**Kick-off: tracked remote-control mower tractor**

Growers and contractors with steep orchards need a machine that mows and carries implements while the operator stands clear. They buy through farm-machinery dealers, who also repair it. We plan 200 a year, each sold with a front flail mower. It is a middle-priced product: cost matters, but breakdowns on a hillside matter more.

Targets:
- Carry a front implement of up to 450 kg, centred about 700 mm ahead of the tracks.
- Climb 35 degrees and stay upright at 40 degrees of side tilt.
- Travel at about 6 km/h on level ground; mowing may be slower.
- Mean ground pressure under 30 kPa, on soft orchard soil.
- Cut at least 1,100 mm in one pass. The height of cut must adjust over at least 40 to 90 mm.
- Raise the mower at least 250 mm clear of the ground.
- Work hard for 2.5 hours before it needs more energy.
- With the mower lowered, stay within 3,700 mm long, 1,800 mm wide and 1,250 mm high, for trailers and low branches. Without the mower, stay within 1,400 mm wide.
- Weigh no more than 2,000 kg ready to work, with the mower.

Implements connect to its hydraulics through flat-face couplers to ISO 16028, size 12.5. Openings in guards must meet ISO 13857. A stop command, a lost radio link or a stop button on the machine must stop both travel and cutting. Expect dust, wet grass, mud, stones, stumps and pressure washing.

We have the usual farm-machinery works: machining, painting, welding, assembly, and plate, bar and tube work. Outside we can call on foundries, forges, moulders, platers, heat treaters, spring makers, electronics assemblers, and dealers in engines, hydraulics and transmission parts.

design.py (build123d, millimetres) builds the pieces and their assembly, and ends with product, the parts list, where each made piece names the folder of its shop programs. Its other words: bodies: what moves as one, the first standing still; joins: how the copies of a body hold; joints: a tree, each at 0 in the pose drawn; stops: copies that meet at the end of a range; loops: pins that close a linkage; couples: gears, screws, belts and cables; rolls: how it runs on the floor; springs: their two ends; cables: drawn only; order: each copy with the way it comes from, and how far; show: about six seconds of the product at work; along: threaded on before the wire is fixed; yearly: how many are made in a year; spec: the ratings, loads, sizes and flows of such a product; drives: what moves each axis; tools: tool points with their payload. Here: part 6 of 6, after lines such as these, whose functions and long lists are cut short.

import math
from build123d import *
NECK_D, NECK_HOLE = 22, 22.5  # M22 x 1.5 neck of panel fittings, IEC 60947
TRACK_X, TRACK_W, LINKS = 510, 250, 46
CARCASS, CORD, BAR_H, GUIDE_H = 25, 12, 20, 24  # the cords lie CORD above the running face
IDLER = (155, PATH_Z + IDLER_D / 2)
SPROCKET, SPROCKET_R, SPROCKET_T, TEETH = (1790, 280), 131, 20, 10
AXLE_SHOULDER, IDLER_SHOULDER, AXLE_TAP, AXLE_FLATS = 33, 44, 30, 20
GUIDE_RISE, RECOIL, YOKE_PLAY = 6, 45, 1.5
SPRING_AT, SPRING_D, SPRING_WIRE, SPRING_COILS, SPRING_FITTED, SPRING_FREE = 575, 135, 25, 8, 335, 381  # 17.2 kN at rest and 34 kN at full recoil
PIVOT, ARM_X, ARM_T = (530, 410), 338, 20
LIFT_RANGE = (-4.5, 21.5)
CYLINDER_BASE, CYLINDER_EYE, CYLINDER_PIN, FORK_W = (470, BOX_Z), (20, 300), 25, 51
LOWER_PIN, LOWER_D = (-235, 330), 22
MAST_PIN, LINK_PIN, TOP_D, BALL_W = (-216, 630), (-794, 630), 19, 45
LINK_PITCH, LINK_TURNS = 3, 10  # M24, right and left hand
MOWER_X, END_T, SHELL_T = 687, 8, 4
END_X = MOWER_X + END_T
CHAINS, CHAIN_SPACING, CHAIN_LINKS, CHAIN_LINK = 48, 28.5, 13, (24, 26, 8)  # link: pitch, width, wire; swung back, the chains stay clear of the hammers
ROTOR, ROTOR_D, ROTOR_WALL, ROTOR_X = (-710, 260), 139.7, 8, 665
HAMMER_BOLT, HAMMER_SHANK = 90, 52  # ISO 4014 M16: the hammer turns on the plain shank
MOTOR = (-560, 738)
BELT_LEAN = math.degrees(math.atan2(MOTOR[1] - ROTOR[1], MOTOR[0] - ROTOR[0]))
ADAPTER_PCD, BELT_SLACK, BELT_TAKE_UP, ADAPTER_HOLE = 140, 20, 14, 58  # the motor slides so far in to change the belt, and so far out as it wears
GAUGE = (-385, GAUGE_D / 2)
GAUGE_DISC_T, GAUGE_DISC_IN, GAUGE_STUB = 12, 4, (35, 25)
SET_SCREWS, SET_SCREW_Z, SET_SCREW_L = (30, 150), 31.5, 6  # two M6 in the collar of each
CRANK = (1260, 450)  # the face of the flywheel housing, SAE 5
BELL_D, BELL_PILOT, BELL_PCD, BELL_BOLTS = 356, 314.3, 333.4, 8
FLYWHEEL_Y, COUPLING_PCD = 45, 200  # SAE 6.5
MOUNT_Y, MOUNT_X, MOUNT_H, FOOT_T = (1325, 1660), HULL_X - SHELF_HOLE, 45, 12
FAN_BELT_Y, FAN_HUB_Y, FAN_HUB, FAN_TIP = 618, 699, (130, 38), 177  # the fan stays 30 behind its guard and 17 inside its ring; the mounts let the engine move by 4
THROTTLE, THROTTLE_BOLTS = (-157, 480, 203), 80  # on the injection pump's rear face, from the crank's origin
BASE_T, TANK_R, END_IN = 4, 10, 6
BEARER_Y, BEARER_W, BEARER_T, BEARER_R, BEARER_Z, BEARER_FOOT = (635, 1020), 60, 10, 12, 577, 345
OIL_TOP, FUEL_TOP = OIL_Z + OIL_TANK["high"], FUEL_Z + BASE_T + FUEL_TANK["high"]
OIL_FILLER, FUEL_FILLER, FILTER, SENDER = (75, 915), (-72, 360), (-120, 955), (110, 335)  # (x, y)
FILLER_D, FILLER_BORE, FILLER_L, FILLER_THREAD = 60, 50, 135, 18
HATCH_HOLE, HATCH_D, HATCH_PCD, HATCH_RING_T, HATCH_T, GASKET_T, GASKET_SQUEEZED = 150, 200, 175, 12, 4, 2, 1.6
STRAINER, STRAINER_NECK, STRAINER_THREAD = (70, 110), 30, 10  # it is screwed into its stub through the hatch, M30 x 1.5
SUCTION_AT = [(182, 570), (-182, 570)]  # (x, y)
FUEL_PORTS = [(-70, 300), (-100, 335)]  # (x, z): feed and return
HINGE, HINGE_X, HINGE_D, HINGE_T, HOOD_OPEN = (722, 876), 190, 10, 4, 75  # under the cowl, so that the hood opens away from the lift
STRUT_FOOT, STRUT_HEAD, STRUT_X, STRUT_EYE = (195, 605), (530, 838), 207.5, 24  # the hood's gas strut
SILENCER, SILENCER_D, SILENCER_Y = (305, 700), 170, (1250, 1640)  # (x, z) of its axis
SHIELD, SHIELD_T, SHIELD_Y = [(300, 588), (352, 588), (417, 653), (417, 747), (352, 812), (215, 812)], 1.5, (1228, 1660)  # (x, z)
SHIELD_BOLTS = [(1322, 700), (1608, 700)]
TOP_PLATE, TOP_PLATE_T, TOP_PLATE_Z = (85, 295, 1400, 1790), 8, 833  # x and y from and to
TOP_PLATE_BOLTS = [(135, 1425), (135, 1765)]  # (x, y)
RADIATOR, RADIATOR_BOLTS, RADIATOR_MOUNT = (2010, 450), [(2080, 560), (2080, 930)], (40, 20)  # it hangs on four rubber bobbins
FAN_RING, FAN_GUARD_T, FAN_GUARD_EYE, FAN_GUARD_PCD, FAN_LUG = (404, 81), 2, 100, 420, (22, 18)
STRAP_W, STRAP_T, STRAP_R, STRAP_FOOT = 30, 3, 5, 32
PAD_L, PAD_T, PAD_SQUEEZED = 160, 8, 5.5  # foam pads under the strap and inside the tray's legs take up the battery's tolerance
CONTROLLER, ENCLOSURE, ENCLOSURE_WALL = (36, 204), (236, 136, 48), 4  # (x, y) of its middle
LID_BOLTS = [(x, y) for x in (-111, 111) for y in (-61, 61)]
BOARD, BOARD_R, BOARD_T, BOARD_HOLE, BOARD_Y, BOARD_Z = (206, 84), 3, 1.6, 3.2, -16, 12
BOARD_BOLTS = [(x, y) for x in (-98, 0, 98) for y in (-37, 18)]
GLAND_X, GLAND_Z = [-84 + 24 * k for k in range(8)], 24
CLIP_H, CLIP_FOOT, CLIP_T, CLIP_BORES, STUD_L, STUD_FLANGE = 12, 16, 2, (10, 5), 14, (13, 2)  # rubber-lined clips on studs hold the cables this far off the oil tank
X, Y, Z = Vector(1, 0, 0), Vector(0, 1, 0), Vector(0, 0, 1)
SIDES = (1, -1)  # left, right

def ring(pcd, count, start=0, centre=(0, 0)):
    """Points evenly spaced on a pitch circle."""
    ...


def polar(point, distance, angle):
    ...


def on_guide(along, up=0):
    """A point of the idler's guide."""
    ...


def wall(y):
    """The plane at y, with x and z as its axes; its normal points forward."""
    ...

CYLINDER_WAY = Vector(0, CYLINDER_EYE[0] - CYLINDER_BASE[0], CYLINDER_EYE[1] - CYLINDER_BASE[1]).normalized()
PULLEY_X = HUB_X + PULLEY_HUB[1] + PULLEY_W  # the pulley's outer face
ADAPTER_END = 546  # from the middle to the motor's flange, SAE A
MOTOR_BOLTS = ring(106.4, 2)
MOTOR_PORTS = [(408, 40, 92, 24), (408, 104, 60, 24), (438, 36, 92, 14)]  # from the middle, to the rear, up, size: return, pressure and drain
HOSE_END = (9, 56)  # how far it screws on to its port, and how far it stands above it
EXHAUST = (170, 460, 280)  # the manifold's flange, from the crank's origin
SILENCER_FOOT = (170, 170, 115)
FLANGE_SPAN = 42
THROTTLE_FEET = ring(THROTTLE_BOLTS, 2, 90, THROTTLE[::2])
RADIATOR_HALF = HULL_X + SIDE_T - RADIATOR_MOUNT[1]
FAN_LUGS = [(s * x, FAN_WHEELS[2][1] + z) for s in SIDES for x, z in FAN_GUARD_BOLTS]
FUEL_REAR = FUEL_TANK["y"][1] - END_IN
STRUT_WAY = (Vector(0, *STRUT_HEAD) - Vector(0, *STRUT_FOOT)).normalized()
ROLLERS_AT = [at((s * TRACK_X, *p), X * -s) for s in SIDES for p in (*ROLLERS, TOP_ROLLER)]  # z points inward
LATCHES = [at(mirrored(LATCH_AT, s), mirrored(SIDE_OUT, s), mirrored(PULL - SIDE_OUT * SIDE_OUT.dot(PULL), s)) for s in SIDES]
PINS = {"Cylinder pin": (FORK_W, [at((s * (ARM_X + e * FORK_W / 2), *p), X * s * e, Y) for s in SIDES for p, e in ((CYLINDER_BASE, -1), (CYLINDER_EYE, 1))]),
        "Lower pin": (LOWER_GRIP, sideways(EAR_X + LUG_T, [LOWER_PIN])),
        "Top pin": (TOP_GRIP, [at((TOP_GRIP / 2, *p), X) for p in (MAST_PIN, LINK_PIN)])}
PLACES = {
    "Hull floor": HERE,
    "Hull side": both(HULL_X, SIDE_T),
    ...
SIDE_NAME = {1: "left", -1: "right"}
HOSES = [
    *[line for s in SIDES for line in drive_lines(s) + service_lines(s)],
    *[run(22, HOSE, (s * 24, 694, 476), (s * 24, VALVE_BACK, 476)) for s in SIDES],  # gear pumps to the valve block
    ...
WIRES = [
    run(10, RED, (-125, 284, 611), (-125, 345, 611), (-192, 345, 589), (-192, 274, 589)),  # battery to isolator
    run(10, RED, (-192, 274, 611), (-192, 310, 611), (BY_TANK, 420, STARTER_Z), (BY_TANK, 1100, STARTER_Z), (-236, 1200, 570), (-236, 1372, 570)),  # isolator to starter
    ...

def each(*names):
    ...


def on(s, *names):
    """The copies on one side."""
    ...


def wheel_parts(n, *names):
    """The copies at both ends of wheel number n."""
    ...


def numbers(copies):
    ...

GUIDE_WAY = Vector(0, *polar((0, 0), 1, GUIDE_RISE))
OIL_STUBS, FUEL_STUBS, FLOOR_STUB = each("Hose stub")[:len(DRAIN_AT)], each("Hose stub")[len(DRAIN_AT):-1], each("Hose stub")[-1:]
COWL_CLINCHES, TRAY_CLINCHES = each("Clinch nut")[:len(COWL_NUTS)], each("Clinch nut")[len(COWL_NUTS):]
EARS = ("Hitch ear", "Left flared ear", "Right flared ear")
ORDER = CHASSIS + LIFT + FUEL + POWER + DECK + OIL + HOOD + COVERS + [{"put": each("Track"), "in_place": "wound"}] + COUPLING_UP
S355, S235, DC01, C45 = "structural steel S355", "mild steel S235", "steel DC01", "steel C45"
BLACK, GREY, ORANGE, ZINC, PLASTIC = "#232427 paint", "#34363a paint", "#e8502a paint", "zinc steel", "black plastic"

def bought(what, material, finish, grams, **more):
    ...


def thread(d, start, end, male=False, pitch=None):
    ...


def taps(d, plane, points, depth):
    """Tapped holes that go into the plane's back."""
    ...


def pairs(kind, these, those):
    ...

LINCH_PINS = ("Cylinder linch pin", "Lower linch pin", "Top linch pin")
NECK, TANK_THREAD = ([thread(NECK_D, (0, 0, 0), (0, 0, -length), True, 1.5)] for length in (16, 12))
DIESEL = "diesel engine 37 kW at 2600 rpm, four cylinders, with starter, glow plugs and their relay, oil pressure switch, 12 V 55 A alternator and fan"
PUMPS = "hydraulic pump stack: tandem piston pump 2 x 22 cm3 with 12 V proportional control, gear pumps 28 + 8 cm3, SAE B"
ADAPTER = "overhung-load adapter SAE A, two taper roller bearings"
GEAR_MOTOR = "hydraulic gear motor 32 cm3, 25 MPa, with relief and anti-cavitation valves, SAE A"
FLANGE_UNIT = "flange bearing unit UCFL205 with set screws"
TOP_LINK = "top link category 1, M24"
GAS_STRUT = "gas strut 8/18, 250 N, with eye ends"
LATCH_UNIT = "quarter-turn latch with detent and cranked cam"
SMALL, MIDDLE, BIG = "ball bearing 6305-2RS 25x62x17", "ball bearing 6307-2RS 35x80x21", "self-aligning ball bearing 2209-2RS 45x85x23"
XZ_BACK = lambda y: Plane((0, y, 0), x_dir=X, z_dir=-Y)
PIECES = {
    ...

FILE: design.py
    "Rear link end": bought(TOP_LINK, C45, ZINC, 900, threads=[thread(24, (0, 0, 40), (0, 0, 170), True, LINK_PITCH)]),
    "Front link end": bought(TOP_LINK, C45, ZINC, 900, threads=[thread(24, (0, 0, 40), (0, 0, 170), True, LINK_PITCH)]),  # this thread and its mate in the barrel are left-handed
    "Link nut": bought("lock nut M24 of the top link", C45, ZINC, 55, threads=[thread(24, (0, 0, 0), (0, 0, 12), pitch=3)]),
    "Hammer bolt": bought(f"hexagon bolt ISO 4014 M16x{HAMMER_BOLT}, class 10.9", "alloy steel 42CrMo4", ZINC, 175, threads=[thread(16, (0, 0, -HAMMER_SHANK), (0, 0, -HAMMER_BOLT), True)]),
    "Shaft seal": bought("radial shaft seal 55x75x10, DIN 3760", "rubber NBR", "black rubber", 35),
    "Rotor inner ring": bought(BIG, "bearing steel 100Cr6", "steel", 190),
    "Rotor outer ring": bought(BIG, "bearing steel 100Cr6", "steel", 340),
    "Key": bought("parallel key 12x8x50, DIN 6885 A", C45, "steel", 36),
    "Chain": bought(f"short-link steel chain 8 x 24, {CHAIN_LINKS} links", S235, "steel", 410),
    "Belt": bought("banded V-belt 3 x XPA 1500", "rubber CR", "black rubber", 520),
    "Adapter": bought(ADAPTER, "cast iron", GREY, 7500, threads=taps(12, Plane.XY.offset(MOWER_X), ring(ADAPTER_PCD, 4, 45 - BELT_LEAN), 18) + taps(10, Plane((0, 0, ADAPTER_END), x_dir=X, z_dir=-Z), MOTOR_BOLTS, 17)),
    "Adapter shaft": bought(ADAPTER, "alloy steel 42CrMo4", "steel", 3600, threads=taps(12, Plane.XY.offset(PULLEY_X - 1), [(0, 0)], AXLE_TAP)),
    "Motor case": bought(GEAR_MOTOR, "cast iron", BLACK, 8200, threads=[thread(d, (y, HOSE_END[0] - up, z), (y, -up, z), True, 1.5) for z, y, up, d in MOTOR_PORTS]),
    **{name: bought(f"swaged hose end with swivel nut M{d}x1.5, ISO 8434-1", "steel C45", ZINC, grams, threads=[thread(d, (0, 0, -HOSE_END[0]), (0, 0, 0), pitch=1.5)])
       for name, (*_, d), grams in zip(("Hose end", "Drain hose end"), MOTOR_PORTS[1:], (170, 60))},
    "Motor shaft": bought(GEAR_MOTOR, "alloy steel 42CrMo4", "steel", 600),
    "Flange housing": bought(FLANGE_UNIT, "cast iron", BLACK, 500),
    "Flange insert": bought(FLANGE_UNIT, "bearing steel 100Cr6", "steel", 130,
                            threads=[thread(6, (*polar((0, 0), 17, a), SET_SCREW_Z), (*polar((0, 0), GAUGE_STUB[1] / 2, a), SET_SCREW_Z)) for a in SET_SCREWS]),
    "Engine": bought(DIESEL, "cast iron", GREY, 165000, threads=taps(10, XZ_BACK(0), ring(BELL_PCD, BELL_BOLTS, 22.5), 24)
                     + taps(10, Plane.YZ.offset(EXHAUST[0]), [(EXHAUST[1], EXHAUST[2] + s * FLANGE_SPAN) for s in SIDES] + [(SILENCER_FOOT[1] + s * 24, SILENCER_FOOT[2]) for s in SIDES], 24)
                     + taps(10, Plane.XY.offset(TOP_PLATE_Z - CRANK[1]), [(x, y - CRANK[0]) for x, y in TOP_PLATE_BOLTS], 24)
                     + [thread(6, (x, THROTTLE[1], z), (x, THROTTLE[1] - 16, z)) for x, z in THROTTLE_FEET]),
    "Throttle actuator": bought("electronic governor actuator for the injection pump, 12 V 18 W, spring return", "aluminium A380", BLACK, 800),
    "Crankshaft": bought(DIESEL, "cast iron", "steel", 42000, threads=taps(8, Plane((0, 0, FLYWHEEL_Y), x_dir=X, z_dir=-Z), ring(COUPLING_PCD, 6), 18)),
    "Alternator pulley": bought(DIESEL, S235, ZINC, 500),
    "Fan": bought(DIESEL, "PA6-GF30", PLASTIC, 1500),
    "Belt guard": bought(DIESEL, DC01, BLACK, 2750),
    "Fan belt": bought("V-belt XPZ 1100", "rubber CR", "black rubber", 90),
    "Engine mount": bought("captive rubber engine mount 76 x 45 with M12 studs, snubbed at 4 mm each way", "rubber NR", "black rubber", 620, threads=[thread(12, (0, 0, 0), (0, 0, -26), True), thread(12, (0, 0, MOUNT_H), (0, 0, MOUNT_H + 30), True)]),
    "Coupling": bought("flywheel flange coupling SAE 6.5, 13-tooth spline", "PA6-GF30", PLASTIC, 1300),
    "Pump case": bought(PUMPS, "cast iron", BLACK, 43000),
    "Pump shaft": bought(PUMPS, "alloy steel 42CrMo4", "steel", 2700),
    "Silencer": bought("exhaust silencer 170 x 390 with spark arrester", S235, BLACK, 8000, threads=taps(8, Plane.YZ.offset(SHIELD[2][0] - SHIELD_T - SILENCER[0]), [(y, 0) for y, _ in SHIELD_BOLTS], 16)),
    "Air cleaner": bought("air cleaner, 6 inch, with mounting band", "PP", "#3a3c40 plastic", 2200),
    "Radiator": bought("radiator with oil cooler and fan ring, 540 x 526", "aluminium 3003-H14", BLACK, 21000,
                       threads=[thread(8, (s * RADIATOR_HALF, y - RADIATOR[0], z - RADIATOR[1]), (s * (RADIATOR_HALF - 20), y - RADIATOR[0], z - RADIATOR[1])) for s in SIDES for y, z in RADIATOR_BOLTS]
                       + taps(6, wall(-FAN_RING[1]), FAN_LUGS, 14)),
    "Radiator mount": bought("rubber bobbin 40 x 20, M8 stud and M8 nut", "rubber NR", "black rubber", 70,
                             threads=[thread(8, (0, 0, 0), (0, 0, -15), True), thread(8, (0, 0, RADIATOR_MOUNT[1]), (0, 0, RADIATOR_MOUNT[1] - 10))]),
    "Fuel sender": bought("fuel level sender 215 mm, 10 to 180 ohm", "stainless steel 304", ZINC, 160, threads=TANK_THREAD),
    "Drain plug": bought("drain plug M22x1.5 with sealing ring, DIN 908", C45, ZINC, 45, threads=TANK_THREAD),
    "Drain cock": bought("ball valve M22x1.5 with hose tail 14", "brass CW617N", "brass", 210, threads=TANK_THREAD),
    "Sight glass": bought("oil level sight glass M22x1.5", "aluminium 6061-T6", "aluminium", 25, threads=TANK_THREAD),
    "Oil sender": bought("low oil level float switch 130 mm with temperature sensor, M22x1.5", "stainless steel 304", ZINC, 180, threads=TANK_THREAD),
    "Strainer": bought("suction strainer 100 l/min, 125 micron, M30x1.5", "stainless steel 304", "steel", 280, threads=[thread(STRAINER_NECK, (0, 0, 0), (0, 0, -BASE_T - STRAINER_THREAD), True, 1.5)]),
    "Hatch gasket": bought(f"NBR flange gasket {HATCH_D} x {HATCH_HOLE} x {GASKET_T}, six holes", "rubber NBR", "black rubber", 35),
    **{name: bought(f"rubber-lined cable clamp {bore} mm, DIN 3016", DC01, ZINC, 10) for name, bore in zip(("Cable clip", "Wire clip"), CLIP_BORES)},
    "Clip stud": bought("flanged weld stud M6x12", S235, "steel", 5, threads=[thread(6, (0, 0, STUD_FLANGE[1]), (0, 0, STUD_L), True)]),
    "Filler cap": bought("vented filler cap M60x2", "PA6", "#f0b818 plastic", 70, threads=[thread(FILLER_D, (0, 0, 0), (0, 0, -16), pitch=2)]),
    "Return filter": bought("tank-top return filter 100 l/min, 10 micron, with blockage switch", "aluminium A380", BLACK, 1400),
    "Valve block": bought("hydraulic valve block with five 12 V 20 W solenoid valves, load holding and float, 25 MPa, and pressure sensor", "aluminium 6061-T6", "#4a4c50 paint", 16000),
    "Hose coupler": bought("flat-face bulkhead coupler with its plug, ISO 16028 size 12.5", C45, "chrome", 480, threads=[thread(24, (0, 0, 0), (0, 0, -26), True, 2)]),
    "Coupler nut": bought("bulkhead nut M24x2", C45, ZINC, 20, threads=[thread(24, (0, 0, 0), (0, 0, 8), pitch=2)]),
    "Latch body": bought(LATCH_UNIT, "zinc", ORANGE, 40, threads=NECK),
    "Latch cam": bought(LATCH_UNIT, S235, ORANGE, 55),
    "Strut rod": bought(GAS_STRUT, C45, "chrome", 120),
    "Strut barrel": bought(GAS_STRUT, S235, BLACK, 130),
    "Head lamp": bought("LED work lamp 12 V 9 W", "aluminium A380", PLASTIC, 90, threads=NECK),
    "Lamp lens": bought("LED work lamp 12 V 9 W", "PC", "white plastic", 6),
    "Light bar": bought("amber LED status bar 12 V 12 W", "PC", "#e89a58 plastic", 260, threads=NECK),
    "Beacon base": bought("amber LED beacon 12 V 6 W", "ABS", PLASTIC, 150, threads=NECK),
    "Beacon lens": bought("amber LED beacon 12 V 6 W", "PC", "#f08a14 plastic", 80),
    "Antenna": bought("2.4 GHz puck antenna", "ASA", PLASTIC, 45, threads=NECK),
    "Receiver": bought("2.4 GHz safety radio receiver with CAN and a monitored stop contact, PL d, 12 V 2 W, IP67", "PA6-GF30", PLASTIC, 260),
    "Display": bought("3.5 inch CAN display 12 V 3 W, IP67", "PC-ABS", PLASTIC, 170),
    "Stop button": bought("emergency stop button 22 mm, normally closed, 10 A", "PA6", "red plastic", 50, threads=NECK),
    "Key switch": bought("key switch 22 mm, 12 V 10 A", "zinc", PLASTIC, 70, threads=NECK),
    "Panel nut": bought("panel nut M22x1.5", "brass C360", ZINC, 8, threads=[thread(NECK_D, (0, 0, 0), (0, 0, 5), pitch=1.5)]),
    "Grommet": bought("rubber grommet for a 44 hole", "rubber EPDM", "black rubber", 9),
    "Battery": bought("starter battery 12 V 80 Ah, lead-acid, L4", "PP", PLASTIC, 20000),
    "Battery pad": bought(f"self-adhesive EPDM foam strip {STRAP_W} x {PAD_T}, {PAD_L} long", "foam", "black rubber", 6),
    "Isolator": bought("battery isolator switch 12 V 300 A", "PA6-GF30", PLASTIC, 220),
    "Fuse box": bought("sealed fuse and relay box 12 V 60 A, with main relay and earth bar", "PA6-GF30", PLASTIC, 320),
    "Enclosure": bought("die-cast flanged enclosure 236 x 136 x 52, IP67", "aluminium A380", GREY, 850,
                        threads=taps(4, Plane.XY.offset(ENCLOSURE[2]), LID_BOLTS, 12) + taps(3, Plane.XY.offset(BOARD_Z), [(x, BOARD_Y + y) for x, y in BOARD_BOLTS], 8)
                        + [thread(16, (x, ENCLOSURE[1] / 2, GLAND_Z), (x, ENCLOSURE[1] / 2 - ENCLOSURE_WALL, GLAND_Z), pitch=1.5) for x in GLAND_X]),
    "Enclosure lid": bought("lid with gasket for the 236 x 136 enclosure", "aluminium A380", GREY, 340),
}

HOOD_PARTS = each("Hood", "Hood nose", "Hood sill", "Hinge lug", "Strut lug", "Head lamp", "Lamp lens", "Latch body") + each("Hinge pin")[:3] + each("Hinge clip")[:3] + each("Panel nut")[:4]
BODIES = {
    "frame": [],
    "lift": each("Lift arm", "Arm boss", "Lift tube", "Mast plate", "Pivot bush", "Lower pin", "Lower linch pin") + each("Cylinder pin", "Cylinder linch pin")[1::2] + ["Top pin-1", "Top linch pin-1"],
    "rear link end": ["Rear link end-1"],
    "link nut": ["Link nut-1"],
    "link barrel": ["Link barrel-1"],
    "front link end": ["Front link end-1"],
    "mower": each("Mower shell", "Shell rib", "Lip bar", "Chain",
                 "Left end plate", "Right end plate", "Motor gusset", "Jack lug", "Jack screw", "Jack nut", *EARS, "Hitch seat", "Link ear", "Hose guide", "Skid", "Front skid ear", "Rear skid ear",
                 "Side guard", "Slot plug", "Plug washer", "Plug bolt", "Skid bolt", "Skid nut", "Bearing housing", "Housing bolt", "Housing nut", "Shaft seal", "Rotor outer ring", "Bearing cover", "Bearing ring", "Bearing screw", "Belt",
                 "Adapter", "Adapter washer", "Adapter bolt", "Motor case", "Motor screw", "Hose end", "Drain hose end", "Case wrap", "Case face", "Case post", "Post bolt", "Case bolt",
                 "Flange housing", "Flange bolt", "Flange washer", "Flange nut", "Gauge bracket", "Bracket bolt", "Bracket nut", "Scraper", "Scraper bolt")
    + ["Top pin-2", "Top linch pin-2"],
    "rotor": each("Rotor tube", "Rotor disc", "Idle stub", "Drive stub", "Rotor lug", "Hammer bolt", "Hammer nut", "Rotor inner ring")
    + ["End washer-1", "End washer-2", "End bolt-1", "End bolt-2", "Key-1", "Pulley-1"],
    "mower motor": ["Motor shaft-1", "Adapter shaft-1", "End washer-3", "End bolt-3", "Key-2", "Pulley-2"],
    "gauge roller": each("Gauge tube", "Gauge disc", "Gauge stub", "Flange insert", "Set screw"),
    "crankshaft": each("Crankshaft", "Coupling", "Coupling screw", "Pump shaft"),
    "fan": each("Fan"),
    "alternator": each("Alternator pulley"),
    "hood": HOOD_PARTS,
    "strut rod": each("Strut rod"),
    "strut barrel": each("Strut barrel"),
    **{f"hammer {k + 1}": [c] for k, c in enumerate(each("Hammer"))},
}


def hinge(name, parent, point, axis=X, **more):
    return {"name": name, "type": "hinge", "on": parent, "moves": more.pop("moves", name), "at": list(point), "axis": list(axis), **more}


def link_screw(name, parent, pitch, **more):
    return {**hinge(name, parent, (0, (MAST_PIN[0] + LINK_PIN[0]) / 2, MAST_PIN[1]), -Y, **more), "type": "screw", "pitch": pitch}


NUT_OFF = -360 * (LINK_TURNS + 1)
JOINTS = [
    hinge("lift", "frame", (0, *PIVOT), -X, range=list(LIFT_RANGE)),
    hinge("head pitch", "lift", (0, *LOWER_PIN), moves="mower"),
    hinge("link swing", "lift", (0, *MAST_PIN), moves="rear link end"),
    link_screw("link nut", "rear link end", LINK_PITCH, range=[NUT_OFF, 0], holds_by=["Link nut-1", "Link barrel-1"]),
    link_screw("link barrel", "rear link end", LINK_PITCH, range=[-LINK_TURNS * 360, LINK_TURNS * 360], after={"link nut": NUT_OFF, "lift": 12}, holds_by=["Link nut-1", "Link barrel-1"]),
    link_screw("front link end", "link barrel", -LINK_PITCH),
    hinge("mower motor", "mower", (-END_X, *MOTOR), -X),
    hinge("rotor", "mower", (0, *ROTOR), -X),
    hinge("gauge roller", "mower", (0, *GAUGE)),
    hinge("crankshaft", "frame", (0, *CRANK), Y),
    hinge("fan", "frame", PLACES["Fan"][0].position + Y * FAN_BELT_Y, Y),
    hinge("alternator", "frame", PLACES["Alternator pulley"][0].position + Y * FAN_BELT_Y, Y),
    hinge("hood", "frame", (0, *HINGE), -X, range=[0, HOOD_OPEN], after={"left latch": 90, "right latch": 90}, holds_by=["Strut rod-1", "Strut barrel-1"]),
    hinge("strut rod", "frame", (STRUT_X, *STRUT_FOOT)),
    {"name": "strut barrel", "type": "slide", "on": "strut rod", "moves": "strut barrel", "at": [STRUT_X, *STRUT_FOOT], "axis": list(STRUT_WAY)},
    *[hinge(f"hammer {k + 1}", "rotor", place.position, slack=True) for k, place in enumerate(PLACES["Hammer"])],
]
JOINS = [
    # MIG fillet welds
    *pairs("weld", each("Hull side"), each("Hull floor", "Tie tube", "Cross member")),
    *pairs("weld", each("Lift tube"), each("Lift arm", "Mast plate")),
    *pairs("weld", each("Mower shell"), each("Left end plate", "Right end plate", "Shell rib", "Lip bar", *EARS, "Hitch seat", "Link ear", "Hose guide", "Motor gusset")),
    *pairs("weld", each("Right end plate"), each("Motor gusset", "Jack lug")),
    *pairs("weld", each("Lip bar"), each("Left end plate", "Right end plate", "Chain")),
    *pairs("weld", each("Rotor tube"), each("Rotor disc", "Rotor lug")),
    *pairs("weld", each("Gauge tube"), each("Gauge disc")),
    *pairs("weld", each("Hoop"), each("Hoop foot")),
    *pairs("weld", each("Cross member")[:1], each("Cylinder lug")),
    # TIG seams in sheet
    *pairs("weld", each("Fuel tank shell", "Fuel tank base"), each("Fuel tank front", "Fuel tank rear")),
    *pairs("weld", each("Fuel tank shell"), ["Fuel tank base-1", "Neck ring-1", "Tank boss-1"]),
    ["Fuel neck-1", "Neck ring-1", "weld"],
    *pairs("weld", each("Fuel tank rear"), FUEL_STUBS + each("Dip tube")),
    ["Fuel tank base-1", "Tank boss-2", "weld"], ["Hull floor-1", *FLOOR_STUB, "weld"],
    *pairs("weld", each("Oil tank shell"), each("Oil tank base", "Oil tank front", "Oil tank end", "Oil baffle", "Filter ring", "Cowl post", "Hinge post", "Latch keeper", "Filler neck", "Clip stud") + ["Tank boss-3"]),
    *pairs("weld", each("Oil tank base"), each("Oil tank front", "Oil tank end", "Suction stub") + OIL_STUBS + ["Tank boss-4"]),
    *pairs("weld", each("Oil tank front"), ["Hatch ring-1", "Tank boss-5"]),
    *pairs("weld", each("Hood"), each("Hood nose", "Hinge lug", "Strut lug")),
    ["Hood sill-1", "Hood nose-1", "weld"], ["Strut post-1", "Coupler bracket-1", "weld"],
    *pairs("weld", each("Console"), each("Console front", "Console rear")),
    ["Heat shield-1", "Shield front-1", "weld"], ["Case wrap-1", "Case face-1", "weld"],
    ["Idle stub-1", "Rotor disc-1", "press"], ["Drive stub-1", "Rotor disc-2", "press"],
    *pairs("press", each("Cowl"), COWL_CLINCHES),
    *pairs("press", each("Tray"), TRAY_CLINCHES),
    *pairs("glue", each("Nose panel"), each("Hood rest")),
    ["Battery strap-1", "Battery pad-1", "glue"],
    *pairs("glue", each("Tray"), each("Battery pad")[1:]),
    # A linch pin's ring is sprung over the end of the pin that it locks.
    *[[clip, pin, "snap"] for clip, pin in zip(each(*LINCH_PINS), each(*PINS))],
    *[[race, f"{wheel}-{n}", "press"] for wheel, rings in (("Roller", "Wheel outer ring"), ("Idler", "Idler outer ring")) for n in numbers(each(wheel)) for race in wheel_parts(n, rings)],
]
COUPLES = [
    {"follows": "rotor", "drive": "mower motor", "between": ["Pulley-1", "Pulley-2"], "belt": "Belt-1"},
    {"follows": "fan", "drive": "crankshaft", "between": ["Fan-1", "Crankshaft-1"], "belt": "Fan belt-1"},
    {"follows": "alternator", "drive": "crankshaft", "between": ["Alternator pulley-1", "Crankshaft-1"], "belt": "Fan belt-1"},
]
DRIVEN = [
    # 32 cm3 at 22 MPa and 67 l/min
    {"joint": "mower motor", "by": ["Motor case-1", "Motor shaft-1"], "rated": 100, "peak": 114, "speed": 12000},
    # Two cylinders of 50 bore on a lever of 190, at 14 MPa and at the relief valve's 18; an orifice lets 5.6 l/min through.
    # Both lift, though one is named; the brake is the load-holding valve, and with both its coils on the lift floats for mowing
    {"joint": "lift", "by": ["Cylinder barrel-1", "Cylinder rod-1"], "rated": 10000, "peak": 13000, "speed": 7, "brake": True},
    {"joint": "crankshaft", "by": ["Engine-1", "Crankshaft-1"], "rated": 136, "peak": 160, "speed": 15600},
]
LOOPS = [{"between": ["front link end", "mower"], "at": [0, *LINK_PIN], "axis": [1, 0, 0]},
         {"between": ["strut barrel", "hood"], "at": [STRUT_X, *STRUT_HEAD], "axis": [1, 0, 0]}]
STOPS_AT, SPRINGS = [{"joint": "hood", "at": HOOD_OPEN, "between": ["Strut barrel-1", "Strut rod-1"]}], []
for s, n in zip(SIDES, (1, 2)):
    side, x = SIDE_NAME[s], s * TRACK_X
    BODIES |= {
        f"{side} track": on(s, "Drive hub", "Sprocket", "Sprocket screw"),
        f"{side} yoke": on(s, "Yoke back", "Yoke cheek", "Slider", "Slider keeper", "Idler bolt", "Slider bolt", "Idler axle", "Idler inner ring", "Idler cap", "Yoke bolt",
                           "Adjuster rod", "Adjuster barrel", "Front seat", "Tension rod", "Stop nut") + wheel_parts(n, "Seat bolt"),
        f"{side} idler": on(s, "Idler", "Idler outer ring"),
        f"{side} barrel": [f"Cylinder barrel-{n}"],
        f"{side} rod": [f"Cylinder rod-{n}"],
        f"{side} latch": [f"Latch cam-{n}"],
    }
    JOINTS += [
        hinge(f"{side} track", "frame", (x, *SPROCKET)),
        {"name": f"{side} recoil", "type": "slide", "on": "frame", "moves": f"{side} yoke", "at": [x, *IDLER], "axis": list(GUIDE_WAY), "range": [0, RECOIL]},
        hinge(f"{side} idler", f"{side} yoke", (x, *IDLER)),
        hinge(f"{side} barrel", "frame", (s * ARM_X, *CYLINDER_BASE)),
        {"name": f"{side} rod", "type": "slide", "on": f"{side} barrel", "moves": f"{side} rod", "at": [s * ARM_X, *CYLINDER_BASE], "axis": list(CYLINDER_WAY)},
        hinge(f"{side} latch", "hood", LATCHES[n - 1].position, -s * Plane(LATCHES[n - 1]).z_dir, range=[0, 90], holds_by=[f"Latch body-{n}", f"Latch cam-{n}"]),
    ]
    wheels = [(f"{side} idler", f"Idler-{n}")]
    for m in numbers(on(s, "Roller")):
        BODIES[f"roller {m}"] = [f"Roller-{m}", *wheel_parts(m, "Wheel outer ring")]
        JOINTS.append(hinge(f"roller {m}", "frame", ROLLERS_AT[m - 1].position))
        wheels.append((f"roller {m}", f"Roller-{m}"))
    COUPLES += [{"follows": joint, "drive": f"{side} track", "between": [wheel, f"Sprocket-{n}"], "belt": f"Track-{n}"} for joint, wheel in wheels]
    # 18 cm3 through 27:1: at 16 MPa, and at the relief valve's 30; 110 rpm is 6 km/h
    DRIVEN.append({"joint": f"{side} track", "by": [f"Drive case-{n}", f"Drive hub-{n}"], "rated": 1100, "peak": 2000, "speed": 660, "brake": True})
    LOOPS.append({"between": [f"{side} rod", "lift"], "at": [s * ARM_X, *CYLINDER_EYE], "axis": [1, 0, 0]})
    STOPS_AT += [{"joint": f"{side} recoil", "at": 0, "between": [f"Stop nut-{n}", f"Spring seat-{n}"]},
                 {"joint": f"{side} recoil", "at": RECOIL, "between": [on(s, "Slider")[n - 1], f"Outer plate-{n}"]}]
    SPRINGS.append({"copy": f"Recoil spring-{n}", "from": ["frame", [x, *on_guide(SPRING_AT + SPRING_FITTED)]], "to": [f"{side} yoke", [x, *on_guide(SPRING_AT)]]})
    JOINS += [
        *pairs("weld", on(s, "Hull side"), on(s, "Pivot boss", "Outrigger", "Drive tube", "Hoop shelf", "Engine shelf")),
        *pairs("weld", on(s, "Inner plate"), each("Cross member") + on(s, "Outrigger", "Drive tube")),
        *pairs("weld", on(s, "Inner plate", "Outer plate"), on(s, "Frame top", "Bulkhead", "Frame bridge")),
        [f"Frame top-{n}", f"Bulkhead-{n}", "weld"],
        *pairs("weld", on(s, "Skid"), on(s, "Front skid ear", "Rear skid ear")),
        [f"Gauge stub-{n}", f"Gauge disc-{n}", "weld"],
        [f"Arm boss-{n}", f"Lift arm-{n}", "weld"],
        [f"Pivot bush-{n}", f"Arm boss-{n}", "press"],
        [f"Shaft seal-{n}", f"Bearing housing-{n}", "press"],
    ]

TURN = 360 / (math.pi * (2 * SPROCKET_R + CARCASS))  # degrees of the sprockets for a millimetre of travel


def drive_on(mm, revs):
    return {"roll": mm, "left track": round(mm * TURN), "right track": round(mm * TURN), "mower motor": 360 * revs, "crankshaft": 360 * revs}


product = {
    "name": "ZA-50 tracked remote-control mower tractor",
    "yearly": 200,
    "pieces": PIECES,
    "bodies": BODIES,
    "joins": JOINS,
    "joints": JOINTS,
    "loops": LOOPS,
    "couples": COUPLES,
    "stops": STOPS_AT,
    "springs": SPRINGS,
    "drives": DRIVEN,
    # An implement of up to 450 kg takes the mower's place on the three pins; it is not carried on top of the mower
    "tools": [{"on": "Lift tube-1", "at": [0, *ROTOR], "payload_kg": 450}],
    # It runs on its tracks, which the sprockets drive; the gauge roller only follows the ground
    "rolls": {"along": [0, -1, 0], "wheels": [["gauge roller", "Gauge tube-1"]]},
    # Supply: the battery, 12 V 80 Ah, feeds through the isolator the starter (250 A, 25 mm2, in rubber-lined clamps) and the fuse box (main fuse 40 A, 6 mm2); the alternator, 55 A,
    # charges it by the engine's own lead to the starter's stud. The key switch closes the main relay in the fuse box, which feeds light bar and beacon (2 A, fused at 5)
    # and the controller (16 A, fused at 25), whose board clamps a load dump and makes 3.3 V (0.15 A) for its processor, tilt sensor and CAN. The starter returns through the hull, the rest by the earth bar.
    # Stop: 12 V runs through both stop buttons (J5) and the receiver's stop contact (J3), which opens on the remote's stop or a lost link, to the coils of relays K1 and K2. A watchdog also drops K1,
    # and the processor K2. Their contacts, in series behind a 15 A fuse, feed the high-side switch and 3 A fuse of every coil; a stop centres the pumps, closes the brakes and stops rotor and engine.
    # J1 supply. J2 head lamps, 1.5 A, fused at 3 on the board. J3 also CAN and 12 V to the receiver and the console's display. J4 five valve coils of 1.7 A (lift up and down, rotor,
    # second service, both track brakes) and the fuel sender. J6 four pump coils of 1.2 A (each track forward and reverse) and both speed pickups. J7 engine: throttle actuator (1.5 A),
    # fuel solenoid (1 A), glow and starter relays, speed, coolant temperature, oil pressure switch, key switch, and CAN to the engine's display. J8 hydraulic oil: pressure, level, temperature and the filter's switch.
    "cables": WIRES + HOSES,
    "order": ORDER,
    "show": [
        {"move": drive_on(900, 4), "seconds": 2.5, "steady": True},
        {"move": {**drive_on(1100, 6), "lift": LIFT_RANGE[1]}, "seconds": 1.5},
        {"move": {**drive_on(500, 8), "lift": LIFT_RANGE[1]}, "seconds": 1.5},
        {"move": {**drive_on(700, 10), "lift": 0}, "seconds": 1.5},
    ],
    "spec": {"grams": 1748000, "volts": 12, "size": [1620, 3526, 1083],
             "loads": [{"joint": "mower motor", "newton_metres": 114}, *[{"joint": f"{side} track", "newton_metres": 2000} for side in SIDE_NAME.values()]],
             "flows": [{"of": "hydraulic oil", "bar": 0.1, "in": [*OIL_FILLER, OIL_TOP + 20], "out": [*SUCTION_AT[0], BEARER_Z - 20], "bore": 20},
                       {"of": "diesel", "bar": 0.1, "in": [*FUEL_FILLER, FUEL_TOP + 20], "out": [FUEL_PORTS[0][0], FUEL_REAR + 20, FUEL_PORTS[0][1]], "bore": 6}]},
}
